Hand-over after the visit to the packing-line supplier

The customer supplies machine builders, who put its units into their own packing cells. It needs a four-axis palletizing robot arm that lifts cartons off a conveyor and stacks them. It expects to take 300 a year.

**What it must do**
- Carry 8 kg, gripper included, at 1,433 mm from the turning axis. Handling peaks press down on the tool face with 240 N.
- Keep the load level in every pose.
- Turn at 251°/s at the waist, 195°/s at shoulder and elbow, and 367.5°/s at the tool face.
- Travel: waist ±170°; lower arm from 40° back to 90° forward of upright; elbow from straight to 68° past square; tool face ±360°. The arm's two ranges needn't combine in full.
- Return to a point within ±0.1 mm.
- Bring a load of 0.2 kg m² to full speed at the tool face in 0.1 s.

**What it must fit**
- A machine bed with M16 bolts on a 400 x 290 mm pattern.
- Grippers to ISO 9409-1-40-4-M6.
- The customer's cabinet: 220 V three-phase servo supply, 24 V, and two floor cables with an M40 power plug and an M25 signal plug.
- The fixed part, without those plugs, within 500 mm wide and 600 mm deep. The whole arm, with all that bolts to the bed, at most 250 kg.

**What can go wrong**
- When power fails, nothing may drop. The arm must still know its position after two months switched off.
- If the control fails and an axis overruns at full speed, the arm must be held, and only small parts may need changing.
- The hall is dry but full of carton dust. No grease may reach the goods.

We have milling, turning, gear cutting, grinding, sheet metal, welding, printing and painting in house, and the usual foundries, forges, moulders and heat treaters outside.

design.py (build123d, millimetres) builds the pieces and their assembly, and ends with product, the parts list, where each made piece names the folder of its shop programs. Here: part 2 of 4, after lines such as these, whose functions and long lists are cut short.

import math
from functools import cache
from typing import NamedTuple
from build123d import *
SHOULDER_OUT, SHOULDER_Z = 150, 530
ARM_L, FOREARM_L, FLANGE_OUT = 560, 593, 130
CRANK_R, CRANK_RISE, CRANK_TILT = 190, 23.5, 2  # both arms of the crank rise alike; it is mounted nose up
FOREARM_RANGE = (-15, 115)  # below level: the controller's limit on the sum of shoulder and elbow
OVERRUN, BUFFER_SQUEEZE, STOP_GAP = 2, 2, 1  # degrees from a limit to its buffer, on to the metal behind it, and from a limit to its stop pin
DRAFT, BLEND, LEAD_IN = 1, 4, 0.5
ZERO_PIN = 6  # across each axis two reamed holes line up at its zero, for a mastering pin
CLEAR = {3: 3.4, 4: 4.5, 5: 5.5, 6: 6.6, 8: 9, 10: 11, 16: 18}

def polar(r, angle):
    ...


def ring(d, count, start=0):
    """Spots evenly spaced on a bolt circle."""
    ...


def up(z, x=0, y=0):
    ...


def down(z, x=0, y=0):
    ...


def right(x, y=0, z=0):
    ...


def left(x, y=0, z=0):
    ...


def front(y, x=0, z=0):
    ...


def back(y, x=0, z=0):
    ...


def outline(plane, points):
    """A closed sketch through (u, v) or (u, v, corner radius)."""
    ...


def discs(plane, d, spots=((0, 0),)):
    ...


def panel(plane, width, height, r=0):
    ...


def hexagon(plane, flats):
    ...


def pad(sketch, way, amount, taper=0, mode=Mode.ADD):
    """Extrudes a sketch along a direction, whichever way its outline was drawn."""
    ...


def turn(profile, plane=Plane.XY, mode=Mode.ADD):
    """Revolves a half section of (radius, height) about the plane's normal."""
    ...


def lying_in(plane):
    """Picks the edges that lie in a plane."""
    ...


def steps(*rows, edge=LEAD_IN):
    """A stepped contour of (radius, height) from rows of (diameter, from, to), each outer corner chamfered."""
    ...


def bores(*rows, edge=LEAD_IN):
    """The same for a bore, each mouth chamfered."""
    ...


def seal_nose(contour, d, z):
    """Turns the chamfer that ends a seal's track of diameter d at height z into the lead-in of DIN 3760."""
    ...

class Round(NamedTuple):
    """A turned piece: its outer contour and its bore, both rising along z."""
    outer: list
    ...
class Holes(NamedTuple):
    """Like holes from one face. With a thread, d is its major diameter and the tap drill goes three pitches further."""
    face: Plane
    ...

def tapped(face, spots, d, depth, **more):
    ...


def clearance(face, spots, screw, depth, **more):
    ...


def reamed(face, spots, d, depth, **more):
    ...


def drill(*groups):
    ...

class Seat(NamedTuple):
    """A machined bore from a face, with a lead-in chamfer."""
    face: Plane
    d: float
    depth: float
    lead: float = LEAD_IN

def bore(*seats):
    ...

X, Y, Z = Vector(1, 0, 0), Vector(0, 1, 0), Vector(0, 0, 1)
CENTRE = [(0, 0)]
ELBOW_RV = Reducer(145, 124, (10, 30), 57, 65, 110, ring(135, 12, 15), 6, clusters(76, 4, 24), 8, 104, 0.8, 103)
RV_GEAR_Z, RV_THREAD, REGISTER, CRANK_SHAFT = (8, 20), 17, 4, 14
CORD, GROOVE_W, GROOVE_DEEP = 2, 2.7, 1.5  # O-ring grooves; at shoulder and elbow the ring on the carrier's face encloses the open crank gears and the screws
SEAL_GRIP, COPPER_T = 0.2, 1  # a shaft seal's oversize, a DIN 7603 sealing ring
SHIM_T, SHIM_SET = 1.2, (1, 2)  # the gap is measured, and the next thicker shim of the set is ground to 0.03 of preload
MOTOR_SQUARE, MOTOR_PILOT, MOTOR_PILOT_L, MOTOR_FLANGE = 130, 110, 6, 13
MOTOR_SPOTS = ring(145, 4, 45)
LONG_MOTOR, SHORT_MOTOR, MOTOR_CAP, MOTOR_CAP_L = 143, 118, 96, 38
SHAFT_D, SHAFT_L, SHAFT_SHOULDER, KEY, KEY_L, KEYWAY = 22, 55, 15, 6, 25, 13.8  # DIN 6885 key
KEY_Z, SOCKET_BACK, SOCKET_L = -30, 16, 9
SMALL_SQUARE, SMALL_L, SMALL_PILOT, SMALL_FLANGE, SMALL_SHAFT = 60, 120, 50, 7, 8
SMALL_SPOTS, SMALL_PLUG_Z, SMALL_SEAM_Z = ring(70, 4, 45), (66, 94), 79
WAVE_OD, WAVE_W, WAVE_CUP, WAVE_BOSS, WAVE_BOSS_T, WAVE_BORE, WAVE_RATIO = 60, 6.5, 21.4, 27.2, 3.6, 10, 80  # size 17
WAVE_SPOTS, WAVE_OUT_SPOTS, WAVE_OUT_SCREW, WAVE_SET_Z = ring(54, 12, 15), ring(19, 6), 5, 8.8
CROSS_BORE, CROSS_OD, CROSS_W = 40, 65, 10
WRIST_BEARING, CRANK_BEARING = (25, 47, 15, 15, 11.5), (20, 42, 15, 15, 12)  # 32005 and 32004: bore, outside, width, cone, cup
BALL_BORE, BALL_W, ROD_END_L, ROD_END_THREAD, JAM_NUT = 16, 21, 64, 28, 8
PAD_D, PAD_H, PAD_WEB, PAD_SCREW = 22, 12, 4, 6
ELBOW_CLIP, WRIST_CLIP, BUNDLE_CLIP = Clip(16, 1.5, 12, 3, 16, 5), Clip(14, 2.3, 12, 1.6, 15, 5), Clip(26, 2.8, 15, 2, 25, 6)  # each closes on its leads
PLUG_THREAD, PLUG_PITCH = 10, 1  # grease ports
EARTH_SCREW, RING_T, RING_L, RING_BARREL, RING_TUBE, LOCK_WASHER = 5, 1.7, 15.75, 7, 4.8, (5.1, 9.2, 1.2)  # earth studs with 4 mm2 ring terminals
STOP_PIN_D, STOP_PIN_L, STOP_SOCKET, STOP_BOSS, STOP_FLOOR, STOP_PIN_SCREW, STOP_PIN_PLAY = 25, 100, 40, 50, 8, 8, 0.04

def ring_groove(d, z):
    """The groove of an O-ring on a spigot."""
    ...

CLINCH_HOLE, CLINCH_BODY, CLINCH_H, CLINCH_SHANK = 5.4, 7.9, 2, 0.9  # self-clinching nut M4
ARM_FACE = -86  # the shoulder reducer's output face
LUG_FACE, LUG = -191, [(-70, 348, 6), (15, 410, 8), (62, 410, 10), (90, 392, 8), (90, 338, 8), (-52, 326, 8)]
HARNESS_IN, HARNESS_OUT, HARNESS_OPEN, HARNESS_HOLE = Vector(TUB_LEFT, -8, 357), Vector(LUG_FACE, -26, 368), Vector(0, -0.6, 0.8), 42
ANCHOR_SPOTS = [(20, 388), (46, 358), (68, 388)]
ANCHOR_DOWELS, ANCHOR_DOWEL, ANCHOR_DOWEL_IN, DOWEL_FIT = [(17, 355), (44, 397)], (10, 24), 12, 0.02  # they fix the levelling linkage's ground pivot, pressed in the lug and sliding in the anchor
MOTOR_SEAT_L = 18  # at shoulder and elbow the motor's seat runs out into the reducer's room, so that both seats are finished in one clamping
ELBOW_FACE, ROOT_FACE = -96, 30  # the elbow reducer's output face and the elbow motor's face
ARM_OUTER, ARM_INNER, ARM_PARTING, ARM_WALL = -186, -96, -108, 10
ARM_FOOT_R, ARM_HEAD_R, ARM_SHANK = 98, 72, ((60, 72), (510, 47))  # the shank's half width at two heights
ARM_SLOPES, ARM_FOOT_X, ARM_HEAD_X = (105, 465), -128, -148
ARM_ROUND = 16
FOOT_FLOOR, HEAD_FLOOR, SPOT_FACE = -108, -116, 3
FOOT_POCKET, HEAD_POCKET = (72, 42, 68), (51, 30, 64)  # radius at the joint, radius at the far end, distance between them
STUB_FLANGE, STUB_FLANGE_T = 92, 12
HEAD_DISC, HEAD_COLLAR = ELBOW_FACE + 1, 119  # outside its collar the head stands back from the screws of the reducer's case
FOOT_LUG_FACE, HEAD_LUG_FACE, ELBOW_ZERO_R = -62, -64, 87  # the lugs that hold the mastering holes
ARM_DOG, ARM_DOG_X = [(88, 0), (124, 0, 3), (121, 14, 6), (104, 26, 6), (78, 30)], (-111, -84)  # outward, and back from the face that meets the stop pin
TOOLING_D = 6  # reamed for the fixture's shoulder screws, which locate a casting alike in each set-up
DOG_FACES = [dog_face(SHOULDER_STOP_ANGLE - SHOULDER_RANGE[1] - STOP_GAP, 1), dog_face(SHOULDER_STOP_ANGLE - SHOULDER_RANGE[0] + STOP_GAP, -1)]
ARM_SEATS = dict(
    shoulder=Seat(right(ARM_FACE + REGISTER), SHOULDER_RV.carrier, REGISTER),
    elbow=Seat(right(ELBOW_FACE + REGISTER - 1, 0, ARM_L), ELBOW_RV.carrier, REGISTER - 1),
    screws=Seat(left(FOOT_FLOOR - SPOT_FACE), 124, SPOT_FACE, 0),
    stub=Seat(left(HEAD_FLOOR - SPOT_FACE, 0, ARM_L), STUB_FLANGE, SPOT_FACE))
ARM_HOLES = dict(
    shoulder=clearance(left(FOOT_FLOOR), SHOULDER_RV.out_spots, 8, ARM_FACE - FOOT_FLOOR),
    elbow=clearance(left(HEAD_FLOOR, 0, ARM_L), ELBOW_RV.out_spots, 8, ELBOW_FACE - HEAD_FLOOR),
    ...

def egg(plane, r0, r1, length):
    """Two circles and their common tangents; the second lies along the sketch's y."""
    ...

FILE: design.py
@cache
def arm_outside():
    (z0, w0), (z1, w1) = ARM_SHANK
    low, high = -ARM_FOOT_R - 2, ARM_L + ARM_HEAD_R + 2
    with BuildPart() as arm:
        with BuildSketch(right(ARM_PARTING), mode=Mode.PRIVATE) as side:
            Circle(ARM_FOOT_R)
            with Locations((0, ARM_L)):
                Circle(ARM_HEAD_R)
            Polygon((w0, z0), (w1, z1), (-w1, z1), (-w0, z0), align=None)
            fillet(side.vertices().filter_by(lambda v: 10 < v.Y < 100), 220)
            fillet(side.vertices().filter_by(lambda v: ARM_L - 80 < v.Y < ARM_L - 10), 160)
        pad(side.sketch, -X, ARM_PARTING - ARM_OUTER + 2, DRAFT)
        pad(side.sketch, X, ARM_FACE - ARM_PARTING + 2, DRAFT)
        edge_on = [(ARM_FOOT_X, low), (ARM_OUTER, ARM_SLOPES[0], 90), (ARM_OUTER, ARM_SLOPES[1], 90), (ARM_HEAD_X, high), (ARM_INNER, high), (ARM_INNER, 150, 150), (ARM_FACE, 95, 100), (ARM_FACE, low)]
        extrude(outline(Plane.XZ, edge_on), 120, both=True, mode=Mode.INTERSECT)
        rim = lambda way: [e for e in arm.edges() if way * (e.center().X - ARM_PARTING) > 5 and abs(e.tangent_at(0.5).X) < 0.6 and abs(e.position_at(0).Z - e.position_at(1).Z) > 1]
        fillet(rim(-1), ARM_ROUND)
        fillet(rim(1), 10)
        extrude(discs(right(ARM_PARTING), 2 * ARM_FOOT_R - 2), ARM_FACE + REGISTER - ARM_PARTING, taper=DRAFT)
        extrude(discs(right(ARM_PARTING, 0, ARM_L), 2 * ARM_HEAD_R - 2), HEAD_DISC - ARM_PARTING, taper=DRAFT)
        extrude(discs(right(HEAD_DISC, 0, ARM_L), HEAD_COLLAR), ELBOW_FACE + REGISTER - 1 - HEAD_DISC, taper=DRAFT)
        pad(outline(right(ARM_INNER - 2), [(-16, 108, 4), (16, 108, 4), (16, 130, 6), (-16, 130, 6)]), X, FOOT_LUG_FACE - ARM_INNER + 2, 2)  # zero lug over the housing
        extrude(panel(right(ARM_INNER - 2, 0, ARM_L - ELBOW_ZERO_R - 2), 24, 20, 4), HEAD_LUG_FACE - ARM_INNER + 2, taper=2)  # zero lug under the elbow
        for face in DOG_FACES:
            spots = [face.from_local_coords((r, 0, -behind)) for r, behind, *_ in ARM_DOG]
            dog = outline(right(ARM_PARTING), [(p.Y, p.Z, *corner[2:]) for p, corner in zip(spots, ARM_DOG)])
            pad(dog, X, ARM_DOG_X[1] - ARM_PARTING)
            pad(dog, -X, ARM_PARTING - ARM_DOG_X[0])
        pad(outline(right(ARM_OUTER), [(-40, 138, 14), (40, 138, 14), (27, 432, 14), (-27, 432, 14)]), X, 2, 50, Mode.SUBTRACT)  # sunk panel
    return arm.part


@cache
def arm_room():
    """Both screw pockets and the hollow of the shank between them."""
    (z0, w0), (z1, w1) = ARM_SHANK
    with BuildPart() as room:
        pad(egg(right(FOOT_FLOOR - SPOT_FACE), *FOOT_POCKET), -X, 80)
        pad(egg(right(HEAD_FLOOR - SPOT_FACE, 0, ARM_L), *HEAD_POCKET[:2], -HEAD_POCKET[2]), -X, 80)
        mid, thick = (ARM_OUTER + ARM_INNER) / 2, ARM_INNER - ARM_OUTER - 2 * ARM_WALL
        half = lambda z: w0 + (w1 - w0) * (z - z0) / (z1 - z0) - ARM_WALL - 1
        sections = [(70, mid + 2, thick - 24, 80), (135, mid + 1, thick - 2, 2 * half(135)), (440, mid + 1, thick - 2, 2 * half(440)), (500, mid + 1, thick - 30, 54)]
        loft([panel(up(z, x), t, w, 12) for z, x, t, w in sections], ruled=True)
    return room.part


@cache
def arm_casting():
    with BuildPart() as arm:
        add(arm_outside())
        add(arm_room(), mode=Mode.SUBTRACT)
    return arm.part


def make_lower_arm():
    with BuildPart() as arm:
        add(arm_casting())
        bore(*ARM_SEATS.values())
        drill(*ARM_HOLES.values())
    return arm.part


# ---------------------------------------------------------------- forearm: -y runs from the elbow to the wrist
BEAM_LEFT, BEAM_RIGHT, BEAM_ROOT, BEAM_TIP, BEAM_WALL, BEAM_BLEND = -60, -6, 54, 36, 8, 34
ROOT_SQUARE, ROOT_CORNER, ROOT_FLANGE_R = 134, 14, 75
CASE_FACE = ELBOW_FACE + ELBOW_RV.flange[1]
BEAM_POCKETS = [(-110, -258), (-270, -390), (-402, -552)]
TIP_HUB, TIP_RIGHT = 62, 33
# The wrist's two taper bearings stand back to back in the forearm's tip, each behind a seal on a shoulder of its own.
WRIST_SEAL, TIP_CUP_DEPTH, TIP_BORE = (35, 50, 7), 25, 41
WRIST_PAD_SPOT, ZERO_MARK_R, ZERO_MARK_T = (-498, 18), 95, 14
# The forearm's upward stop: a degree past its limit a ledge on the beam meets a pin of mild steel in the bell crank, which the rear rod holds level. The pin yields at
# 680 N m about the elbow, well over the drive's peak, and halts an overrun at full speed (69 J) 5 degrees short of the upper rod's dead centre; it is then renewed.
PIN_Y, PIN_Z = polar(CRANK_R, CRANK_RISE)
ELBOW_STOP_D, ELBOW_STOP_L, ELBOW_STOP_SOCKET, ELBOW_STOP_Y, ELBOW_STOP_BOSS, ELBOW_STOP_SCREW = 18, 110, 36, -105, 34, 6
LEDGE, LEDGE_OUT = [(-14, 0, 3), (22, 0, 3), (22, -22, 6), (-10, -22, 8)], 28  # from where it touches the pin
LEDGE_SIDE = Plane(Rot(STOP_GAP - FOREARM_RANGE[0] - CRANK_TILT, 0, 0) * right(BEAM_LEFT, ELBOW_STOP_Y, PIN_Z).location * Rot(0, 0, FOREARM_RANGE[0] + CRANK_TILT - STOP_GAP) * Pos(0, -ELBOW_STOP_D / 2))
BEAM_LEAN = math.degrees(math.asin((BEAM_ROOT - BEAM_TIP) / FOREARM_L))
BEAM_TOP = Plane(Pos(BEAM_LEFT, 0, 0) * Rot(BEAM_LEAN, 0, 0) * Pos(0, 0, BEAM_ROOT) * Rot(0, DRAFT, 0))
LEAD_CLIP_SPOT = (20, -90)  # holds the elbow motor's two leads on top of the beam
FOREARM_SEATS = dict(
    spigot=Seat(left(CASE_FACE), ELBOW_RV.spigot, 28),
    motor=Seat(right(ROOT_FACE), MOTOR_PILOT, MOTOR_SEAT_L, 1),
    left_seal=Seat(left(BEAM_LEFT, -FOREARM_L), *WRIST_SEAL[1:]),
    right_seal=Seat(right(TIP_RIGHT, -FOREARM_L), *WRIST_SEAL[1:]),
    left_cup=Seat(left(BEAM_LEFT + WRIST_SEAL[2], -FOREARM_L), WRIST_BEARING[1], TIP_CUP_DEPTH - WRIST_SEAL[2]),
    right_cup=Seat(right(TIP_RIGHT - WRIST_SEAL[2], -FOREARM_L), WRIST_BEARING[1], TIP_CUP_DEPTH - WRIST_SEAL[2]),
    tip=Seat(right(TIP_RIGHT - TIP_CUP_DEPTH, -FOREARM_L), TIP_BORE, TIP_RIGHT - BEAM_LEFT - 2 * TIP_CUP_DEPTH, 0))
FOREARM_HOLES = dict(
    case=tapped(left(CASE_FACE), ELBOW_RV.case_spots, ELBOW_RV.case_screw, 17),
    motor=tapped(right(ROOT_FACE), MOTOR_SPOTS, 8, 19),
    pad=tapped(left(BEAM_LEFT, *WRIST_PAD_SPOT), CENTRE, PAD_SCREW, BEAM_WALL + 1, through=True),
    zero=reamed(right(BEAM_LEFT + ZERO_MARK_T), [(0, -ELBOW_ZERO_R)], ZERO_PIN, ZERO_MARK_T, through=True),  # it also takes a screw of the fixture
    tooling=reamed(right(BEAM_RIGHT, -FOREARM_L), [(28, 24), (28, -24)], TOOLING_D, BEAM_RIGHT - BEAM_LEFT, through=True),
    clip=tapped(BEAM_TOP, [LEAD_CLIP_SPOT], ELBOW_CLIP.screw, 11),
    tip_port=tapped(front(-FOREARM_L - BEAM_TIP, -20), CENTRE, PLUG_THREAD, BEAM_TIP - TIP_BORE / 2 + 1, fine=PLUG_PITCH, through=True),
    inlet=tapped(back(ROOT_SQUARE / 2, -8), CENTRE, PLUG_THREAD, 11, fine=PLUG_PITCH, through=True))


@cache
def forearm_outside():
    along = Plane((BEAM_LEFT, 0, 0), (0, 0, 1), (1, 0, 0))
    with BuildPart() as forearm:
        pad(egg(along, BEAM_ROOT, BEAM_TIP, FOREARM_L), X, ROOT_FACE - BEAM_LEFT, DRAFT)
        plan = [(BEAM_LEFT, 0), (BEAM_LEFT, -700), (BEAM_RIGHT, -700), (BEAM_RIGHT, -ROOT_SQUARE / 2 + 2, BEAM_BLEND), (ROOT_FACE, -ROOT_SQUARE / 2 + 2), (ROOT_FACE, 0)]
        extrude(outline(Plane.XY, plan), 80, both=True, mode=Mode.INTERSECT)
        with BuildPart():
            extrude(panel(right(BEAM_LEFT), ROOT_SQUARE, ROOT_SQUARE, ROOT_CORNER), ROOT_FACE - BEAM_LEFT, taper=DRAFT)
        turn([(0, CASE_FACE), (ROOT_FLANGE_R - 0.2, CASE_FACE), (ROOT_FLANGE_R, BEAM_LEFT), (ROOT_FLANGE_R - 0.5, -36, 6), (60, -20), (0, -20)], right(0))
        extrude(discs(right(BEAM_RIGHT - 1, -FOREARM_L), TIP_HUB), TIP_RIGHT - BEAM_RIGHT + 1, taper=2)
        pad(outline(right(BEAM_LEFT), [(-11, -70), (-11, -ZERO_MARK_R, 4), (11, -ZERO_MARK_R, 4), (11, -70)]), X, ZERO_MARK_T, 2)  # zero lug
        pad(outline(LEDGE_SIDE, LEDGE), -X, LEDGE_OUT, DRAFT)
    return forearm.part


@cache
def forearm_room():
    with BuildPart() as room:
        for start, end in BEAM_POCKETS:
            extrude(panel(up(-60, (BEAM_LEFT + BEAM_RIGHT) / 2, (start + end) / 2), BEAM_RIGHT - BEAM_LEFT - 2 * BEAM_WALL, start - end, 8), 130)
        floor = lambda y: BEAM_WALL - BEAM_ROOT + (BEAM_TIP - BEAM_ROOT) * y / FOREARM_L
        extrude(outline(Plane.YZ, [(0, floor(0)), (-FOREARM_L, floor(-FOREARM_L)), (-FOREARM_L, -80), (0, -80)]), 100, both=True, mode=Mode.SUBTRACT)
        fillet(room.edges().filter_by_position(Axis.Z, -BEAM_ROOT, 0), BLEND)
        turn([(0, CASE_FACE), (ELBOW_RV.spigot / 2 - 3, CASE_FACE), (ELBOW_RV.spigot / 2 - 3, -27), (57, -24), (57, 12), (52, 17), (52, ROOT_FACE), (0, ROOT_FACE)], right(0))
    return room.part


@cache
def forearm_casting():
    with BuildPart() as forearm:
        add(forearm_outside())
        add(forearm_room(), mode=Mode.SUBTRACT)
    return forearm.part


def make_forearm():
    with BuildPart() as forearm:
        add(forearm_casting())
        bore(*FOREARM_SEATS.values())
        drill(*FOREARM_HOLES.values())
    return forearm.part


# ---------------------------------------------------------------- levelling linkage
WEB_OUT, WEB_IN, CRANK_HUB_R, CRANK_HUB, CRANK_BOSS, COLUMN_D = -203, -189, 31, (-214, -140), 40, 36
CRANK_PARTING = (WEB_OUT + WEB_IN) / 2
CRANK_ARM_IN, CRANK_RIB_IN, CRANK_RIB_W, CRANK_RIB_R = -174, -158, 19, 84  # the front arm, which the upper rod bends and twists, is deepened on its inner side
FRONT_PIN, REAR_PIN = polar(CRANK_R, 180 - CRANK_RISE - CRANK_TILT), polar(CRANK_R, CRANK_RISE - CRANK_TILT)
PIN_SPIGOT, PIN_COLLAR, LONG_PIN, SHORT_PIN, PIN_NUT, PIN_THREAD_L = 6, 34, 25.5, 16.5, 12, 19
# Each pin's collar and screw bear on machined, unpainted faces. The short pins' screws are countersunk, clear of the lower arm.
PIN_LAND, PIN_SINK, PIN_WASHER, CRANK_GRIP, WRIST_GRIP = 36, 17.9, (8.4, 16, 1.6), 45, 20
ANCHOR_T, ANCHOR_SPOT_FACE = 15, 0.5
CHEEK_LEFT, CHEEK_RIGHT, CHEEK_T, TALL_CHEEK_T = -75, 46, 9, 12
WRIST_PIN_FACE = CHEEK_LEFT - 2
UPPER_ROD_X = WRIST_PIN_FACE - LONG_PIN - BALL_W / 2
FRONT_BOSS_FACE = UPPER_ROD_X - BALL_W / 2 - LONG_PIN
REAR_BOSS_FACE = LUG_FACE - ANCHOR_T + ANCHOR_SPOT_FACE
REAR_ROD_X = REAR_BOSS_FACE - SHORT_PIN - BALL_W / 2
# The crank's two taper bearings stand back to back, against a shoulder in its hub; spacer and shim between the cones set their preload.
INNER_CUP_X, OUTER_CUP_X, CRANK_BORE, CRANK_SEAL = -165, -191, 36, (30, 47, 7)
CRANK_SPACER = INNER_CUP_X - OUTER_CUP_X - SHIM_T
REAR_ARM_OUT, REAR_BOSS = -214, 48  # the rear arm, which the stop's 8 kN in the rod bend and twist, thickens outward toward its pin
CAP_T, CRANK_CAP_SPOTS, WRIST_CAP_SPOTS = 7, ring(52, 4), ring(63, 6)


def pin_seat(face):
    return Seat(face, BALL_BORE, PIN_SPIGOT + 0.5)


CRANK_SEATS = dict(
    outer_cup=Seat(left(CRANK_HUB[0]), CRANK_BEARING[1], OUTER_CUP_X - CRANK_HUB[0]),
    shoulder=Seat(left(OUTER_CUP_X), CRANK_BORE, INNER_CUP_X - OUTER_CUP_X, 0),
    inner_cup=Seat(right(CRANK_HUB[1] - CRANK_SEAL[2]), CRANK_BEARING[1], CRANK_HUB[1] - CRANK_SEAL[2] - INNER_CUP_X),
    seal=Seat(right(CRANK_HUB[1]), *CRANK_SEAL[1:], 1),
    land=Seat(left(REAR_ARM_OUT, PIN_Y, PIN_Z), PIN_LAND, REAR_BOSS_FACE - REAR_ARM_OUT, 0),
    rear_pin=pin_seat(left(REAR_BOSS_FACE, PIN_Y, PIN_Z)),
    front_pin=pin_seat(right(FRONT_BOSS_FACE, -PIN_Y, PIN_Z)))
CRANK_HOLES = dict(
    cap=tapped(left(CRANK_HUB[0]), CRANK_CAP_SPOTS, 4, 11),
    front_pin=clearance(left(WEB_OUT - 3, -PIN_Y, PIN_Z), CENTRE, 8, FRONT_BOSS_FACE - WEB_OUT + 3, counterbore=(18, FRONT_BOSS_FACE - CRANK_GRIP - WEB_OUT + 3)),
    rear_pin=clearance(right(WEB_IN + 1, PIN_Y, PIN_Z), CENTRE, 8, WEB_IN + 1 - REAR_BOSS_FACE, countersink=PIN_SINK),
    stop=reamed(right(FRONT_BOSS_FACE, ELBOW_STOP_Y, PIN_Z), CENTRE, ELBOW_STOP_D, ELBOW_STOP_SOCKET),
    stop_screw=tapped(up(PIN_Z + ELBOW_STOP_BOSS / 2, FRONT_BOSS_FACE - ELBOW_STOP_SOCKET / 2, ELBOW_STOP_Y), CENTRE, ELBOW_STOP_SCREW, (ELBOW_STOP_BOSS - ELBOW_STOP_D) / 2 + 1, through=True))


@cache
def crank_casting():
    top = PIN_Z + 15
    with BuildPart() as crank:
        with BuildSketch(right(WEB_OUT)):
            with BuildLine():
                Polyline((-PIN_Y, PIN_Z - 15), (-PIN_Y, top), (PIN_Y, top), (PIN_Y, PIN_Z - 15))
                ThreePointArc((PIN_Y, PIN_Z - 15), (90, 42), (16, -18))
                Line((16, -18), (-16, -18))
                ThreePointArc((-16, -18), (-90, 42), (-PIN_Y, PIN_Z - 15))
            make_face()
        extrude(amount=WEB_IN - WEB_OUT)
        fillet(crank.edges().filter_by(lambda e: e.length > 100), 4)
        arm = [(-PIN_Y, PIN_Z - 11), (-PIN_Y, top - 4), (6, top - 4, 6), (6, 0), (-24, 0), (-58, 30, 80), (-115, 55, 150)]
        pad(outline(right(WEB_IN - 1), arm), X, CRANK_ARM_IN - WEB_IN + 1, 2)
        with BuildPart():
            pad(panel(right(CRANK_ARM_IN - 1, -PIN_Y / 2, PIN_Z), PIN_Y, CRANK_RIB_W), X, CRANK_RIB_IN - CRANK_ARM_IN + 1, 3)
            rib = [(CRANK_ARM_IN - 1, -PIN_Y), (CRANK_RIB_IN, -PIN_Y), (CRANK_RIB_IN, -CRANK_RIB_R, 60), (CRANK_ARM_IN - 1, -CRANK_RIB_R + 50)]
            extrude(outline(up(PIN_Z), rib), CRANK_RIB_W, both=True, mode=Mode.INTERSECT)
        with BuildPart():
            pad(outline(right(CRANK_PARTING), [(0, 0), (0, top - 2), (PIN_Y, top - 2), (PIN_Y, PIN_Z - 14), (124, 57, 150), (70, 32, 120), (30, 0)]), -X, CRANK_PARTING - REAR_ARM_OUT, 2)
            wedge = [(WEB_IN, 0), (WEB_OUT - 3, 0), (REAR_ARM_OUT + 1, 120, 200), (REAR_ARM_OUT + 1, PIN_Y), (WEB_IN, PIN_Y)]
            pad(outline(up(0), wedge), Z, top, mode=Mode.INTERSECT)
        turn([(0, 0), (COLUMN_D / 2, 0), (COLUMN_D / 2, top + 2, 6), (0, top + 2)], up(0, CRANK_PARTING))
        for d, y, z, (x0, x1) in ((2 * CRANK_HUB_R, 0, 0, CRANK_HUB), (CRANK_BOSS, -PIN_Y, PIN_Z, (WEB_OUT - 3, FRONT_BOSS_FACE)), (REAR_BOSS, PIN_Y, PIN_Z, (REAR_ARM_OUT, WEB_IN + 1))):
            narrow = lambda x: d / 2 - abs(x - CRANK_PARTING) * math.tan(math.radians(1.5))
            turn([(0, x0), (narrow(x0), x0), (d / 2, CRANK_PARTING), (narrow(x1), x1), (0, x1)], right(0, y, z))
        tail = Plane((CRANK_PARTING, ELBOW_STOP_Y, PIN_Z), -Z, X)  # the stop pin's boss runs out into the rib
        pad(egg(tail, ELBOW_STOP_BOSS / 2 + 0.5, CRANK_RIB_W / 2 + 3, ELBOW_STOP_BOSS), X, FRONT_BOSS_FACE - CRANK_PARTING, DRAFT)
    return crank.part

def make_bell_crank():
    with BuildPart() as crank:
        add(crank_casting())
        bore(*CRANK_SEATS.values())
        drill(*CRANK_HOLES.values())
    return crank.part


ELBOW_STOP_PIN = Round(steps((ELBOW_STOP_D - STOP_PIN_PLAY, 0, ELBOW_STOP_L), edge=1))


def make_elbow_stop_pin():
    with BuildPart() as pin:
        turn(ELBOW_STOP_PIN.section)
    return pin.part


# The stub shaft's z runs out from the floor of the lower arm's upper pocket.
STUB_SHOULDER, STUB_NUT, LOCK_NUT_T = HEAD_FLOOR - INNER_CUP_X - CRANK_BEARING[2], HEAD_FLOOR - OUTER_CUP_X + CRANK_BEARING[2], 6
STUB_NECK = HEAD_FLOOR - CRANK_HUB[1] - 2
STUB_SHAFT = Round(seal_nose(steps((STUB_FLANGE - 0.07, 0, STUB_FLANGE_T), (44, STUB_FLANGE_T, STUB_NECK), (CRANK_SEAL[0], STUB_NECK, STUB_SHOULDER), (CRANK_BEARING[0], STUB_SHOULDER, STUB_NUT + LOCK_NUT_T)),
                             CRANK_SEAL[0], STUB_SHOULDER))
STUB_HOLES = clearance(up(STUB_FLANGE_T), ELBOW_RV.out_spots, 8, STUB_FLANGE_T)
STUB_THREAD = (CRANK_BEARING[0], 1, STUB_NUT + LOCK_NUT_T, STUB_NUT - 2)  # diameter, pitch, from, to
BEARING_SPACER = Round(steps((25, 0, CRANK_SPACER), edge=0.3), bores((CRANK_BEARING[0] + 0.2, 0, CRANK_SPACER), edge=0.3))


def make_stub_shaft():
    with BuildPart() as shaft:
        turn(STUB_SHAFT.section)
        drill(STUB_HOLES)
    return shaft.part


def make_bearing_spacer():
    with BuildPart() as spacer:
        turn(BEARING_SPACER.section)
    return spacer.part


def bearing_cap(d, seat, reach, hollow):
    """A cap with a hollow spigot; z runs out from under its flange."""
    return Round(steps((seat - 0.05, -reach, 0), (d, 0, CAP_T))), Seat(down(-reach), hollow, reach)


CRANK_CAP = bearing_cap(60, CRANK_BEARING[1], 4, 36)
CRANK_CAP_HOLES = dict(screws=clearance(up(CAP_T), CRANK_CAP_SPOTS, 4, CAP_T), port=tapped(up(CAP_T), CENTRE, PLUG_THREAD, CAP_T, fine=PLUG_PITCH, through=True))
WRIST_RECESS, WRIST_CAP_REACH, WRIST_CAP_GAP = 52, 3, 0.2  # the gap lets the screws clamp the collar in the recess
WRIST_CAP = bearing_cap(74, WRIST_RECESS, WRIST_CAP_REACH, 42)
WRIST_CAP_HOLES = dict(screws=clearance(up(CAP_T), WRIST_CAP_SPOTS, 5, CAP_T))


def make_cap(blank, hollow, holes):
    with BuildPart() as cap:
        turn(blank.section)
        bore(hollow)
        drill(*holes.values())
    return cap.part


def make_crank_cap():
    return make_cap(*CRANK_CAP, CRANK_CAP_HOLES)


def make_wrist_cap():
    return make_cap(*WRIST_CAP, WRIST_CAP_HOLES)


def rod_pin(standoff):
    """z runs out from the face that the collar bears on."""
    ball_end = standoff + BALL_W - 0.5
    return Round(steps((BALL_BORE - 0.02, -PIN_SPIGOT, 0), (PIN_COLLAR, 0, 11), (20, 11, standoff), (BALL_BORE - 0.02, standoff, ball_end), (PIN_NUT, ball_end, ball_end + PIN_THREAD_L)))


PIN_HOLE = tapped(down(-PIN_SPIGOT), CENTRE, 8, 18)


def make_rod_pin(standoff):
    with BuildPart() as pin:
        turn(rod_pin(standoff).section)
        drill(PIN_HOLE)
    return pin.part


def make_long_pin():
    return make_rod_pin(LONG_PIN)


def make_short_pin():
    return make_rod_pin(SHORT_PIN)


ROD_D, ROD_THREAD, ROD_ENGAGED, ROD_THREAD_L, ROD_FLATS, ROD_FLAT_L = 20, 16, 23, 38, 17, 16


def rod_blank(centres):
    """z runs from the first pin; the first end has a right-hand thread, the other a left-hand one."""
    a, b = ROD_END_L - ROD_ENGAGED, centres - ROD_END_L + ROD_ENGAGED
    return Round(steps((ROD_THREAD, a, a + ROD_THREAD_L), (ROD_D, a + ROD_THREAD_L, b - ROD_THREAD_L), (ROD_THREAD, b - ROD_THREAD_L, b), edge=1.5))


ROD_FLAT_Z = 130


def make_rod(centres):
    with BuildPart() as rod:
        turn(rod_blank(centres).section)
        for side in (1, -1):  # spanner flats
            extrude(panel(up(ROD_FLAT_Z, side * (ROD_FLATS / 2 + 5)), 10, ROD_D), ROD_FLAT_L, mode=Mode.SUBTRACT)
    return rod.part


def make_rear_rod():
    return make_rod(ARM_L)


def make_upper_rod():
    return make_rod(FOREARM_L)


# The anchor lies flat: its x is the turret's y, its y the height, and z runs toward the turret.
ANCHOR_PIN = (REAR_PIN[0] - SHOULDER_OUT, REAR_PIN[1] + SHOULDER_Z)
ANCHOR = [(4, 342, 6), (70, 342, 20), (92, 420, 60), (86, 500, 150), (ANCHOR_PIN[0] + 14, ANCHOR_PIN[1] + 19, 14), (ANCHOR_PIN[0] - 22, ANCHOR_PIN[1] + 19, 14), (ANCHOR_PIN[0] - 16, ANCHOR_PIN[1] - 24, 30), (32, 488, 80), (4, 425, 40)]
ANCHOR_SEATS = dict(land=Seat(down(0, *ANCHOR_PIN), PIN_LAND + 16, ANCHOR_SPOT_FACE, 0), pin=pin_seat(down(ANCHOR_SPOT_FACE, *ANCHOR_PIN)))
ANCHOR_HOLES = dict(
    foot=clearance(down(0), [(y, -z) for y, z in ANCHOR_SPOTS], 10, ANCHOR_T),
    dowel=reamed(down(0), [(y, -z) for y, z in ANCHOR_DOWELS], ANCHOR_DOWEL[0] + DOWEL_FIT, ANCHOR_T, through=True),
    pin=clearance(up(ANCHOR_T, *ANCHOR_PIN), CENTRE, 8, ANCHOR_T, countersink=PIN_SINK))


def make_rod_anchor():
    with BuildPart() as anchor:
        pad(outline(Plane.XY, ANCHOR), Z, ANCHOR_T)
        bore(*ANCHOR_SEATS.values())
        drill(*ANCHOR_HOLES.values())
    return anchor.part


# ---------------------------------------------------------------- wrist: drawn about its pivot
WRIST_FRONT, WRIST_FLOOR, WRIST_FLOOR_T, WRIST_KNEE, PIVOT_R, LOW_CHEEK = -190, -63, 11, -72, 39, -8
PIVOT_LEFT, PIVOT_RIGHT, PIVOT_L = -89, 62, 27
GUSSET, GUSSET_T, KNEE_BLEND = 34, 8, 80
WRIST_LUG_Z, WRIST_LUG_RIGHT, WRIST_LUG_FRONT = (28, 52), -38, -80
WRIST_CLIP_SPOT, WRIST_CLIP_BOSS, WRIST_CLIP_BOSS_H = (-172, 30), 18, 7  # inside the tall cheek, for the clip of the flange motor's leads and the earth wire
DRIVE_D, DRIVE_TOP, DRIVE_BOTTOM = 87, -35, -100
SPLINE_TOP, CROSS_Z, FLANGE_Z = -48, -92, -116
HOSE_SPOTS, HOSE_Y, HOSE_Z = [(0, 10), (0, -10)], -58, 34  # two spare screws, for the bracket of a gripper's hose
FLANGE_SEAL, SMALL_PILOT_L = (50, 58, 4), 3
PIVOT_BORE, COLLAR_D, COLLAR_T = 40, 50, 9
RECESS_DEEP = COLLAR_T + WRIST_CAP_REACH - WRIST_CAP_GAP
DRIVE_PORT_Z = (-44, -73)  # grease enters over the wave generator and leaves beside the cup
FLANGE_ZERO, FLANGE_ZERO_D = (0, 38), 4  # for the pin of a gauge that sits on the tool flange
WRIST_SEATS = dict(
    left=Seat(left(PIVOT_LEFT), WRIST_RECESS, RECESS_DEEP),
    right=Seat(right(PIVOT_RIGHT), WRIST_RECESS, RECESS_DEEP),
    left_bore=Seat(left(PIVOT_LEFT + RECESS_DEEP), PIVOT_BORE, PIVOT_L - RECESS_DEEP),
    right_bore=Seat(right(PIVOT_RIGHT - RECESS_DEEP), PIVOT_BORE, PIVOT_L - RECESS_DEEP),
    pin=pin_seat(left(WRIST_PIN_FACE, *FRONT_PIN)),
    bearing=Seat(down(DRIVE_BOTTOM, 0, -FLANGE_OUT), CROSS_OD, CROSS_Z + CROSS_W - DRIVE_BOTTOM),
    cup=Seat(down(CROSS_Z + CROSS_W, 0, -FLANGE_OUT), WAVE_OD + 1, SPLINE_TOP - 8 - CROSS_Z - CROSS_W, 0),
    spline=Seat(down(SPLINE_TOP - 8, 0, -FLANGE_OUT), WAVE_OD, 8, 0),
    generator=Seat(down(SPLINE_TOP, 0, -FLANGE_OUT), 45, DRIVE_TOP - SPLINE_TOP, 0),
    motor=Seat(up(DRIVE_TOP, 0, -FLANGE_OUT), SMALL_PILOT, SMALL_PILOT_L + GROOVE_DEEP))
RETAINER_SPOTS = ring(76, 6)
WRIST_HOLES = dict(
    left=tapped(left(PIVOT_LEFT), WRIST_CAP_SPOTS, 5, 11),
    right=tapped(right(PIVOT_RIGHT), WRIST_CAP_SPOTS, 5, 11),
    pin=clearance(WRIST_SEATS["pin"].face, CENTRE, 8, WRIST_GRIP),
    hose=tapped(left(CHEEK_LEFT, HOSE_Y, HOSE_Z), HOSE_SPOTS, 6, TALL_CHEEK_T, through=True),
    earth=tapped(up(WRIST_FLOOR + WRIST_FLOOR_T), [(-52, -108)], EARTH_SCREW, WRIST_FLOOR_T, through=True),
    spare=tapped(left(CHEEK_LEFT, -125, 3), [(17, 0), (-17, 0)], 4, TALL_CHEEK_T, through=True),
    clip=tapped(right(CHEEK_LEFT + TALL_CHEEK_T + WRIST_CLIP_BOSS_H, *WRIST_CLIP_SPOT), CENTRE, WRIST_CLIP.screw, 12),
    zero=reamed(WRIST_SEATS["bearing"].face, [FLANGE_ZERO], FLANGE_ZERO_D, 8),
    inlet_channel=Holes(back(DRIVE_D / 2 - FLANGE_OUT, 0, DRIVE_PORT_Z[0]), CENTRE, 4, DRIVE_D / 2 - 22, through=True),
    inlet=tapped(back(DRIVE_D / 2 - FLANGE_OUT, 0, DRIVE_PORT_Z[0]), CENTRE, PLUG_THREAD, 9.5, fine=PLUG_PITCH),
    outlet=tapped(back(DRIVE_D / 2 - FLANGE_OUT, 0, DRIVE_PORT_Z[1]), CENTRE, PLUG_THREAD, (DRIVE_D - WAVE_OD) / 2, fine=PLUG_PITCH, through=True),
    retainer=tapped(WRIST_SEATS["bearing"].face, RETAINER_SPOTS, 4, 9),
    spline=tapped(WRIST_SEATS["generator"].face, WAVE_SPOTS, 3, 7),
    motor=tapped(WRIST_SEATS["motor"].face, SMALL_SPOTS, 5, 11))


def cheek(x, top):
    """A cheek of the wrist: round about the pivot, flat below, and closed by the points of its upper edge."""
    touch = lambda p, way: polar(PIVOT_R, math.degrees(math.atan2(p[1], p[0]) + way * math.acos(PIVOT_R / math.hypot(*p[:2]))))
    knee = (WRIST_KNEE, WRIST_FLOOR)
    with BuildSketch(right(x)) as side:
        with BuildLine():
            Polyline(touch(knee, 1), knee, (WRIST_FRONT, WRIST_FLOOR), *[p[:2] for p in top], touch(top[-1], -1))
            ThreePointArc(touch(top[-1], -1), (PIVOT_R, 0), touch(knee, 1))
        make_face()
        for u, v, r in [*top, (*knee, KNEE_BLEND)]:
            fillet(side.vertices().sort_by_distance((u, v, 0))[0], r)
    return side.sketch


@cache
def wrist_casting():
    inner_left, inner_right, floor_top = CHEEK_LEFT + TALL_CHEEK_T, CHEEK_RIGHT - CHEEK_T, WRIST_FLOOR + WRIST_FLOOR_T
    with BuildPart() as wrist:
        pad(cheek(CHEEK_LEFT, [(WRIST_FRONT, FRONT_PIN[1] + 19, 14), (-150, FRONT_PIN[1] + 19, 30)]), X, TALL_CHEEK_T)
        pad(cheek(CHEEK_RIGHT, [(WRIST_FRONT, LOW_CHEEK, 3)]), -X, CHEEK_RIGHT - inner_left)
        between = [(WRIST_FRONT, floor_top), (WRIST_KNEE, floor_top), (WRIST_KNEE, WRIST_FLOOR), (PIVOT_R + 1, WRIST_FLOOR), (PIVOT_R + 1, PIVOT_R + 1), (WRIST_FRONT, PIVOT_R + 1)]
        pad(outline(right(inner_left), between), X, inner_right - inner_left, mode=Mode.SUBTRACT)
        fillet(wrist.edges().filter_by(Axis.Y).filter_by(lying_in(up(floor_top))), BLEND - 1)
        for x, way in ((inner_left, 1), (inner_right, -1)):
            pad(outline(front(WRIST_FRONT + 3), [(x, floor_top), (x + way * GUSSET, floor_top), (x, floor_top + GUSSET)]), Y, GUSSET_T)
        extrude(discs(up(DRIVE_BOTTOM, 0, -FLANGE_OUT), DRIVE_D), DRIVE_TOP - DRIVE_BOTTOM)
        fillet(wrist.edges(Select.NEW).filter_by(lying_in(up(WRIST_FLOOR))), 2)
        for face in (left(PIVOT_LEFT), right(PIVOT_RIGHT)):
            turn([(0, 0), (PIVOT_R - 1.5, 0), (PIVOT_R - 1, -18), (PIVOT_R - 4, -PIVOT_L), (0, -PIVOT_L)], face)
        extrude(discs(left(CHEEK_LEFT, *FRONT_PIN), PIN_LAND), CHEEK_LEFT - WRIST_PIN_FACE)
        extrude(discs(right(inner_left, *FRONT_PIN), 28), WRIST_PIN_FACE + WRIST_GRIP - inner_left, taper=10)
        extrude(discs(WRIST_HOLES["clip"].face, WRIST_CLIP_BOSS), -WRIST_CLIP_BOSS_H)
        # The stop lug takes the beam once the forearm's buffer is squeezed.
        normal_y, normal_z = polar(1, FOREARM_RANGE[1] + OVERRUN + BUFFER_SQUEEZE + BEAM_LEAN + 90)
        lug_back = [((BEAM_TIP - normal_z * z) / normal_y, z) for z in WRIST_LUG_Z]
        pad(outline(right(inner_left), [*lug_back, (WRIST_LUG_FRONT, WRIST_LUG_Z[1], 4), (WRIST_LUG_FRONT, WRIST_LUG_Z[0], 4)]), X, WRIST_LUG_RIGHT - inner_left)
    return wrist.part


def make_wrist_bracket():
    with BuildPart() as wrist:
        add(wrist_casting())
        bore(*WRIST_SEATS.values())
        drill(*WRIST_HOLES.values())
    return wrist.part


# The wrist shaft's z is the forearm's x. One screw draws the sleeve against a shim on the shaft's end, so that the bearings' preload closes through the shaft.
# The two caps clamp the collars of shaft and sleeve in the cheeks, which locates the wrist sideways and ties the cheeks together.
CONE_LEFT, CONE_RIGHT = BEAM_LEFT + TIP_CUP_DEPTH - WRIST_BEARING[2], TIP_RIGHT - TIP_CUP_DEPTH + WRIST_BEARING[2]
COLLAR_LEFT, COLLAR_RIGHT = PIVOT_LEFT + RECESS_DEEP, PIVOT_RIGHT - RECESS_DEEP
SHAFT_END, SLEEVE_SEAT, SHAFT_SCREW, PIVOT_FIT = 40, 48, 10, PIVOT_BORE - 0.03
WRIST_SHAFT = Round(seal_nose(steps((COLLAR_D, COLLAR_LEFT - COLLAR_T, COLLAR_LEFT), (PIVOT_FIT, COLLAR_LEFT, PIVOT_LEFT + PIVOT_L), (WRIST_SEAL[0], PIVOT_LEFT + PIVOT_L, CONE_LEFT),
                                    (WRIST_BEARING[0], CONE_LEFT, SHAFT_END)), WRIST_SEAL[0], CONE_LEFT))
WRIST_SHAFT_HOLE = tapped(up(SHAFT_END), CENTRE, SHAFT_SCREW, 20)
WRIST_SLEEVE = Round(
    seal_nose(steps((WRIST_SEAL[0], CONE_RIGHT, PIVOT_RIGHT - PIVOT_L), (PIVOT_FIT, PIVOT_RIGHT - PIVOT_L, COLLAR_RIGHT), (COLLAR_D, COLLAR_RIGHT, COLLAR_RIGHT + COLLAR_T)), WRIST_SEAL[0], CONE_RIGHT),
    bores((WRIST_BEARING[0] + 0.03, CONE_RIGHT, SHAFT_END + SHIM_T), (CLEAR[SHAFT_SCREW], SHAFT_END + SHIM_T, SLEEVE_SEAT), (18, SLEEVE_SEAT, COLLAR_RIGHT + COLLAR_T), edge=0.3))


def make_wrist_shaft():
    with BuildPart() as shaft:
        turn(WRIST_SHAFT.section)
        drill(WRIST_SHAFT_HOLE)
    return shaft.part


def make_wrist_sleeve():
    with BuildPart() as sleeve:
        turn(WRIST_SLEEVE.section)
    return sleeve.part


# The parts of the flange drive are drawn at their heights in the wrist.
SPLINE_Z = SPLINE_TOP - WAVE_W
HUB_TOP, HUB_FOOT, HUB_PILOT, CLAMP_T = SPLINE_Z - WAVE_CUP, -99, 30, 2
FLANGE_SPOTS, FLANGE_SCREW, FLANGE_GAP = ring(16, 4, 45), 4, 0.3  # the gap under the hub lets the screws clamp the bearing's inner ring
HUB_DOWEL_SPOT, HUB_DOWEL, HUB_DOWEL_IN = (10, 0), (4, 10), 6  # clocks the tool flange
OUTPUT_HUB = Round(steps((HUB_PILOT - 0.02, HUB_FOOT, CROSS_Z + 0.5), (CROSS_BORE, CROSS_Z + 0.5, CROSS_Z + CROSS_W), (48, CROSS_Z + CROSS_W, HUB_TOP - 1.5), (27, HUB_TOP - 1.5, HUB_TOP), (WAVE_BORE - 0.02, HUB_TOP, HUB_TOP + 3)))
HUB_HOLES = dict(cup=tapped(up(HUB_TOP), WAVE_OUT_SPOTS, WAVE_OUT_SCREW, 8), flange=tapped(down(HUB_FOOT), FLANGE_SPOTS, FLANGE_SCREW, 6.5),
                 dowel=reamed(down(HUB_FOOT), [HUB_DOWEL_SPOT], HUB_DOWEL[0], HUB_DOWEL_IN + 1))
FLANGE_D, FLANGE_RECESS, FLANGE_WEB, FLANGE_NECK = 66, 25, -106, -106
FLANGE_PILOT, FLANGE_PILOT_L = 50, 6  # ISO 9409-1-40-4-M6, h8
TOOL_FLANGE = Round(steps((FLANGE_PILOT - 0.02, FLANGE_Z, FLANGE_Z + FLANGE_PILOT_L), (FLANGE_D, FLANGE_Z + FLANGE_PILOT_L, FLANGE_NECK), (FLANGE_SEAL[0], FLANGE_NECK, CROSS_Z)))
FLANGE_SEATS = dict(tool=Seat(down(FLANGE_Z), FLANGE_RECESS, FLANGE_WEB - FLANGE_Z), hub=Seat(up(CROSS_Z), HUB_PILOT, CROSS_Z - HUB_FOOT + FLANGE_GAP))
FLANGE_HOLES = dict(  # ISO 9409-1-40-4-M6
    tool=tapped(down(FLANGE_Z), ring(40, 4, 45), 6, 10),
    dowel=Holes(down(FLANGE_Z), ring(40, 1, 90), 6, 9, reamed=True),
    hub=clearance(down(FLANGE_WEB), FLANGE_SPOTS, FLANGE_SCREW, HUB_FOOT - FLANGE_WEB))
# The pilot centres the tool flange; the hub's dowel stands in a blind radial slot and only clocks it.
DOWEL_SLOT_FACE, DOWEL_SLOT_L, DOWEL_SLOT_W, DOWEL_SLOT_DEEP = up(HUB_FOOT - FLANGE_GAP, *HUB_DOWEL_SPOT), 5, HUB_DOWEL[0] + 2 * DOWEL_FIT, HUB_DOWEL[1] - HUB_DOWEL_IN
RETAINER_T, RETAINER_GAP = 5, 0.2  # the gap lets the screws clamp the bearing's split ring
RETAINER = Round(
    steps((DRIVE_D - 1, DRIVE_BOTTOM - RETAINER_T, DRIVE_BOTTOM - RETAINER_GAP), (CROSS_OD - 0.05, DRIVE_BOTTOM - RETAINER_GAP, CROSS_Z)),
    bores((FLANGE_SEAL[1], DRIVE_BOTTOM - RETAINER_T, DRIVE_BOTTOM - 0.5), (55, DRIVE_BOTTOM - 0.5, CROSS_Z)))
RETAINER_HOLES = clearance(down(DRIVE_BOTTOM - RETAINER_T), RETAINER_SPOTS, 4, RETAINER_T - RETAINER_GAP)
RETAINER_ZERO, RETAINER_RING_Z = RETAINER_HOLES._replace(spots=[FLANGE_ZERO]), (DRIVE_BOTTOM + CROSS_Z) / 2
CLAMP_D, CLAMP_BORE = 28, 9


def make_output_hub():
    with BuildPart() as hub:
        turn(OUTPUT_HUB.section)
        drill(*HUB_HOLES.values())
    return hub.part


def make_tool_flange():
    with BuildPart() as flange:
        turn(TOOL_FLANGE.section)
        bore(*FLANGE_SEATS.values())
        drill(*FLANGE_HOLES.values())
        with BuildSketch(DOWEL_SLOT_FACE):
            SlotOverall(DOWEL_SLOT_L, DOWEL_SLOT_W)
        extrude(amount=-DOWEL_SLOT_DEEP, mode=Mode.SUBTRACT)
    return flange.part


def make_bearing_retainer():
    with BuildPart() as retainer:
        turn(RETAINER.section)
        ring_groove(CROSS_OD, RETAINER_RING_Z)
        drill(RETAINER_HOLES, RETAINER_ZERO)
    return retainer.part


def make_clamp_ring():
    with BuildPart() as clamp:
        with BuildSketch():
            Circle(CLAMP_D / 2)
            Circle(CLAMP_BORE / 2, mode=Mode.SUBTRACT)
            with Locations(*WAVE_OUT_SPOTS):
                Circle(CLEAR[WAVE_OUT_SCREW] / 2, mode=Mode.SUBTRACT)
        extrude(amount=CLAMP_T)
    return clamp.part


# ================================================================ bought parts, to their catalogue sizes
SCREW_HEADS = {3: (5.5, 2.5), 4: (7, 3), 5: (8.5, 4), 6: (10, 5), 8: (13, 6), 10: (16, 8), 16: (24, 14)}  # ISO 4762: head, key


@cache
def make_screw(d, length):
    head, key = SCREW_HEADS[d]
    with BuildPart() as screw:
        turn([(0, -length), (d / 2 - 0.4, -length), (d / 2, 0.4 - length), (d / 2, 0), (head / 2, 0), (head / 2, 0.9 * d), (head / 2 - 0.1 * d, d), (0, d)])
        extrude(hexagon(down(d), key), 0.55 * d, mode=Mode.SUBTRACT)
    return screw.part


def make_sunk_screw(d, length):
    head = 2.24 * d / 2
    with BuildPart() as screw:
        turn([(0, -length), (0.4 * d, -length), (d / 2, 0.1 * d - length), (d / 2, d / 2 - head), (head, 0), (0, 0)])
        extrude(hexagon(down(0), 5), 3.5, mode=Mode.SUBTRACT)
    return screw.part


def make_button_screw(d, length):
    head, high = 0.875 * d, 0.55 * d
    with BuildPart() as screw:
        turn([(0, -length), (0.4 * d, -length), (d / 2, 0.1 * d - length), (d / 2, 0), (head, 0), (head, 0.15 * high), (0.7 * d, 0.65 * high, d), (0.4 * d, high), (0, high)])
        extrude(hexagon(down(high), 4), 2, mode=Mode.SUBTRACT)
    return screw.part


def make_set_screw(d, length):
    with BuildPart() as screw:
        turn([(0, -length), (0.42 * d, -length), (d / 2, 0.08 * d - length), (d / 2, 0), (0, 0)])
        extrude(hexagon(down(0), d / 2), d / 2, mode=Mode.SUBTRACT)
    return screw.part


def make_nut(d, flats, height, collar=0):
    with BuildPart() as nut:
        extrude(hexagon(up(0), flats), height)
        turn([(0, 0), (flats / 2, 0), (0.6 * flats, 0.06 * flats), (0.6 * flats, height - 0.06 * flats), (flats / 2, height), (0, height)], mode=Mode.INTERSECT)
        if collar:
            turn([(0, height), (0.47 * flats, height), (0.4 * flats, height + collar), (0, height + collar)])
        Hole(d / 2)
    return nut.part


def make_ring(bore_d, od, width):
    with BuildPart() as washer:
        turn([(bore_d / 2, 0), (od / 2, 0), (od / 2, width), (bore_d / 2, width)])
    return washer.part


def make_slotted_nut():  # KM 4
    with BuildPart() as nut:
        turn([(STUB_THREAD[0] / 2, 0), (13, 0), (16, 1.7), (16, LOCK_NUT_T), (STUB_THREAD[0] / 2, LOCK_NUT_T)])
        with PolarLocations(16, 4):
            Box(4, 4, 3 * LOCK_NUT_T, mode=Mode.SUBTRACT)
    return nut.part


def make_dowel(d, length):
    with BuildPart() as dowel:
        turn(Round(steps((d, 0, length), edge=d / 10)).section)
    return dowel.part


def make_o_ring(bore_d):
    with BuildPart() as o_ring:
        Torus((bore_d + CORD) / 2, CORD / 2)
    return o_ring.part


def make_shaft_seal(d, od, width):
    r, h = d / 2, (od - d) / 2
    case = [(0.93, 0), (1, 0.1), (1, 0.9), (0.93, 1), (0.76, 1), (0.72, 0.95), (0.72, 0.28)]
    lip = [(0.3, 0.28), (0.25, 0.42), (0.36, 0.6), (0.36, 0.88), (0.23, 0.95), (0, 0.72), (0.2, 0.28), (0.22, 0)]
    with BuildPart() as seal:
        turn([(r + a * h + SEAL_GRIP / 2, b * width) for a, b in case] + [(r + a * width - SEAL_GRIP / 2, b * width) for a, b in lip])
    return seal.part


def make_bearing_race(sizes, inner):
    """One ring of a ball or crossed roller bearing; the rolling elements are a ridge on the inner one."""
    d, od, width = sizes
    p, h, c = (d + od) / 4, 0.27 * width, width / 2
    with BuildPart() as race:
        if inner:
            turn([(d / 2 + 0.3, 0), (p - 0.25, 0), (p - 0.25, c - h), (p, c - h), (p + h, c), (p, c + h), (p - 0.25, c + h), (p - 0.25, width), (d / 2 + 0.3, width), (d / 2, width - 0.3), (d / 2, 0.3)])
        else:
            turn([(p + 0.25, 0), (od / 2 - 0.3, 0), (od / 2, 0.3), (od / 2, width - 0.3), (od / 2 - 0.3, width), (p + 0.25, width), (p + 0.25, c + h), (p + 0.25 + h, c), (p + 0.25, c - h)])
    return race.part


def taper_track(sizes, z):
    """Radius of a taper bearing's outer raceway, z from the cup's back."""
    return sizes[1] / 2 - 0.41 * (sizes[1] - sizes[0]) / 2 + z * math.tan(math.radians(14))


def make_taper_cup(sizes):
    _, od, _, _, cup = sizes
    with BuildPart() as race:
        turn([(taper_track(sizes, 0), 0), (od / 2 - 0.6, 0), (od / 2, 0.6), (od / 2, cup), (taper_track(sizes, cup), cup)])
    return race.part


def make_taper_cone(sizes):
    """The inner ring with its rollers and cage as one band."""
    d, od, total, cone, cup = sizes
    rib, low = d / 2 + 0.3 * (od - d) / 2, total - cone
    with BuildPart() as race:
        turn([(d / 2, low), (rib - 0.5, low), (rib - 0.5, low + 1.5), (taper_track(sizes, low + 2.5) - 0.04, low + 2.5), (taper_track(sizes, cup - 0.5) - 0.04, cup - 0.5), (rib + 1.5, cup + 0.5), (rib + 1.5, total), (d / 2 + 0.6, total), (d / 2, total - 0.6)])
    return race.part


def make_rod_end_eye():
    """The ball's bore runs along x, the shank along z."""
    with BuildPart() as eye:
        turn([(0, -7.5), (19, -7.5, 2), (19, 7.5, 2), (0, 7.5)], right(0))
        turn([(0, 16.5), (7.5, 16.5), (11, 26), (11, ROD_END_L), (0, ROD_END_L)])
        extrude(hexagon(down(ROD_END_L), 22.1), 8)
        extrude(discs(down(ROD_END_L), ROD_THREAD), ROD_END_THREAD, mode=Mode.SUBTRACT)
        Sphere(14.32, rotation=(0, 90, 0), mode=Mode.SUBTRACT)
    return eye.part


def make_rod_end_ball():
    with BuildPart() as ball:
        Sphere(14.29, rotation=(0, 90, 0))
        Box(BALL_W, 30, 30, mode=Mode.INTERSECT)
        extrude(discs(right(0), BALL_BORE), BALL_W, both=True, mode=Mode.SUBTRACT)
    return ball.part


def make_stop_pad():
    with BuildPart() as stop:
        turn([(3.3, 0), (PAD_D / 2, 0), (PAD_D / 2, PAD_H, 2), (5.5, PAD_H), (5.5, PAD_WEB), (3.3, PAD_WEB)])
    return stop.part


def make_grease_plug(collar, d=PLUG_THREAD):
    with BuildPart() as plug:
        turn([(0, -8), (d / 2 - 0.5, -8), (d / 2, -7.5), (d / 2, 0), *([(7, 0), (7, collar)] if collar else []), (0, collar)])
        extrude(hexagon(down(collar), d / 2), 4, mode=Mode.SUBTRACT)
    return plug.part


def make_grease_nipple():
    with BuildPart() as nipple:
        turn([(0, -5.5), (PLUG_THREAD / 2 - 0.5, -5.5), (PLUG_THREAD / 2, -5), (PLUG_THREAD / 2, 0), (5, 3), (2.4, 5), (2.4, 6.5), (3.25, 8), (3.25, 9), (2.2, 10.5), (0, 10.5)])
        extrude(hexagon(up(0), 11), 3)
    return nipple.part


def make_key():
    with BuildPart() as key:
        with BuildSketch(right(SHAFT_D / 2 - 3.5, 0, KEY_Z)):
            SlotOverall(KEY_L, KEY, rotation=90)
        extrude(amount=KEY)
    return key.part


SLEEVE, SLEEVE_LIFT = 30, 26  # the harness, and its distance from a rod's axis


def make_cable_tie():
    with BuildPart() as tie:
        pad(egg(up(-2.4), ROD_D / 2 + 1.3, SLEEVE / 2 + 1.8, SLEEVE_LIFT), Z, 4.8)
        pad(egg(up(-2.4), ROD_D / 2, SLEEVE / 2 + 0.5, SLEEVE_LIFT), Z, 4.8, mode=Mode.SUBTRACT)
        with Locations((0, SLEEVE_LIFT + SLEEVE / 2 + 3.5)):
            Box(8, 5, 7.5)
    return tie.part


CRANK_TIE = Vector(CRANK_PARTING, -140, PIN_Z + 31)  # the middle of the sleeve


def make_crank_tie():
    """Holds the sleeve where it crosses the crank's front arm, just behind its pin."""
    low, rib, (x, y, z) = PIN_Z - 21, CRANK_RIB_W / 2, CRANK_TIE
    with BuildSketch(front(y)) as held:
        add(outline(Plane.XY, [(WEB_OUT, low, 4), (CRANK_ARM_IN, low, 4), (CRANK_RIB_IN, PIN_Z - rib + 1, 1), (CRANK_RIB_IN, PIN_Z + rib, 1), (x + 14, z + 12), (x - 19, z - 4)]))
        with Locations((x, z)):
            SlotOverall(SLEEVE + 14, SLEEVE + 3)
    band = offset(held.sketch, 1.3)
    with BuildPart() as tie:
        extrude(band, 2.4, both=True)
        extrude(held.sketch, 2.4, both=True, mode=Mode.SUBTRACT)
        with Locations(CRANK_TIE + Z * (SLEEVE / 2 + 4.7)):
            Box(8, 7.5, 5)
    return tie.part


def make_grommet():
    with BuildPart() as grommet:
        turn(Round(steps((HARNESS_HOLE + 2, -4, 12), edge=1.5), bores((SLEEVE - 2, -4, 12), edge=1.5)).section)
    return grommet.part


def make_ring_terminal():
    palm, barrel = 8.5, RING_L - RING_BARREL
    with BuildPart() as terminal:
        with BuildSketch():
            Circle(palm / 2)
            Polygon((0, -palm / 2), (palm / 2, -palm / 2), (barrel + 1, -1.2), (barrel + 1, 1.2), (palm / 2, palm / 2), (0, palm / 2), align=None)
            Circle(5.3 / 2, mode=Mode.SUBTRACT)
        extrude(amount=RING_T)
        extrude(discs(right(barrel, 0, RING_TUBE / 2 + 0.1), RING_TUBE), RING_BARREL)
        extrude(discs(right(barrel + 1, 0, RING_TUBE / 2 + 0.1), 3.1), RING_L, mode=Mode.SUBTRACT)
    return terminal.part


def make_clinch_nut():
    with BuildPart() as nut:
        turn([(2, -CLINCH_SHANK), (CLINCH_HOLE / 2, -CLINCH_SHANK), (CLINCH_HOLE / 2, 0), (CLINCH_BODY / 2, 0), (CLINCH_BODY / 2, CLINCH_H), (2, CLINCH_H)])
    return nut.part


# ---------------------------------------------------------------- servo motors: z runs back from the mounting face
MOTOR_BORE, MOTOR_GAP, END_SHIELD = 112, 66, 16
FRONT_BEARING, REAR_BEARING = (25, 52, 15), (20, 47, 14)
MOTOR_RING_Z = -MOTOR_PILOT_L / 2
POWER_SOCKET, SIGNAL_SOCKET = 23, 17


def motor_sockets(length):
    """Where the power and the encoder socket end, on the motor's +x side."""
    return right(MOTOR_SQUARE / 2 + SOCKET_L, 0, length - SOCKET_BACK), right(MOTOR_CAP / 2 + SOCKET_L, 0, length + MOTOR_CAP_L / 2)


def make_motor_frame(length):
    with BuildPart() as frame:
        with BuildSketch():
            Rectangle(MOTOR_SQUARE, MOTOR_SQUARE)
            Circle(83, mode=Mode.INTERSECT)
            with Locations(*MOTOR_SPOTS):
                Circle(CLEAR[8] / 2, mode=Mode.SUBTRACT)
        extrude(amount=MOTOR_FLANGE)
        for z0, z1, across, ribbed in ((MOTOR_FLANGE, length - END_SHIELD, MOTOR_SQUARE - 3, True), (length - END_SHIELD, length, MOTOR_SQUARE, False)):
            with BuildSketch(up(z0)):
                Rectangle(across, across)
                Circle(across / 2 + 8, mode=Mode.INTERSECT)
                with Locations(*MOTOR_SPOTS):
                    Circle(8.5, mode=Mode.SUBTRACT)
                for angle in (0, 90, 180, 270) if ribbed else ():
                    with Locations(*[Rot(0, 0, angle) * Pos(across / 2, v) for v in range(-28, 29, 8)]):
                        Rectangle(4, 3, mode=Mode.SUBTRACT)
            extrude(amount=z1 - z0)
        turn([(74, length - 7), (66, length), (80, length), (80, length - 7)], mode=Mode.SUBTRACT)
        turn(Round(steps((MOTOR_PILOT - 0.04, -MOTOR_PILOT_L, 1))).section)
        ring_groove(MOTOR_PILOT, MOTOR_RING_Z)
        turn([(0, -MOTOR_PILOT_L), (13, -MOTOR_PILOT_L), (13, -2), (FRONT_BEARING[1] / 2, -2), (FRONT_BEARING[1] / 2, MOTOR_FLANGE), (MOTOR_BORE / 2, MOTOR_FLANGE + 1), (MOTOR_BORE / 2, length - END_SHIELD),
              (REAR_BEARING[1] / 2, length - END_SHIELD), (REAR_BEARING[1] / 2, length - 2), (8, length - 2), (8, length), (0, length)], mode=Mode.SUBTRACT)
        extrude(discs(motor_sockets(length)[0], POWER_SOCKET), -SOCKET_L - 5)
    return frame.part


def make_motor_cap():
    with BuildPart() as cap:
        turn([(0, 0), (MOTOR_CAP / 2, 0), (MOTOR_CAP / 2 - 1, MOTOR_CAP_L, 3), (0, MOTOR_CAP_L)])
        extrude(discs(up(0), 13, ring(MOTOR_CAP, 4, 45)), MOTOR_CAP_L - 8)
        extrude(discs(up(MOTOR_CAP_L - 8), 7, ring(MOTOR_CAP + 4, 4, 45)), 4)
        extrude(discs(motor_sockets(0)[1], SIGNAL_SOCKET), -SOCKET_L - 3)
        extrude(discs(up(0), MOTOR_CAP - 9), MOTOR_CAP_L - 3, mode=Mode.SUBTRACT)
    return cap.part


BRAKE_L = 26


def stator_span(length):
    return MOTOR_FLANGE + 14, length - END_SHIELD - BRAKE_L - 14


def make_motor_stator(length):
    a, b = stator_span(length)
    with BuildPart() as stator:
        turn([(MOTOR_GAP / 2, a), (37, a), (37, a - 11, 4), (52, a - 11, 4), (52, a), (MOTOR_BORE / 2, a), (MOTOR_BORE / 2, b), (52, b), (52, b + 11, 4), (37, b + 11, 4), (37, b), (MOTOR_GAP / 2, b)])
    return stator.part


def make_motor_rotor(length):
    a, b = stator_span(length)
    with BuildPart() as rotor:
        turn(Round(steps((SHAFT_D, -SHAFT_L, -SHAFT_SHOULDER), (FRONT_BEARING[0] - 0.04, -SHAFT_SHOULDER, MOTOR_FLANGE), (30, MOTOR_FLANGE, a), (MOTOR_GAP - 1.6, a, b), (24, b, length - END_SHIELD),
                         (REAR_BEARING[0] - 0.04, length - END_SHIELD, length - 3), (9, length - 3, length + 20))).section)
        add(make_key(), mode=Mode.SUBTRACT)
        extrude(discs(up(-SHAFT_L), 6), 18, mode=Mode.SUBTRACT)
    return rotor.part

def make_motor_brake():
    with BuildPart() as brake:
        turn([(12.3, 0), (46, 0), (46, 4), (40, 4), (40, 8), (48, 8), (48, BRAKE_L), (24, BRAKE_L), (24, BRAKE_L - 2), (12.3, BRAKE_L - 2)])
    return brake.part
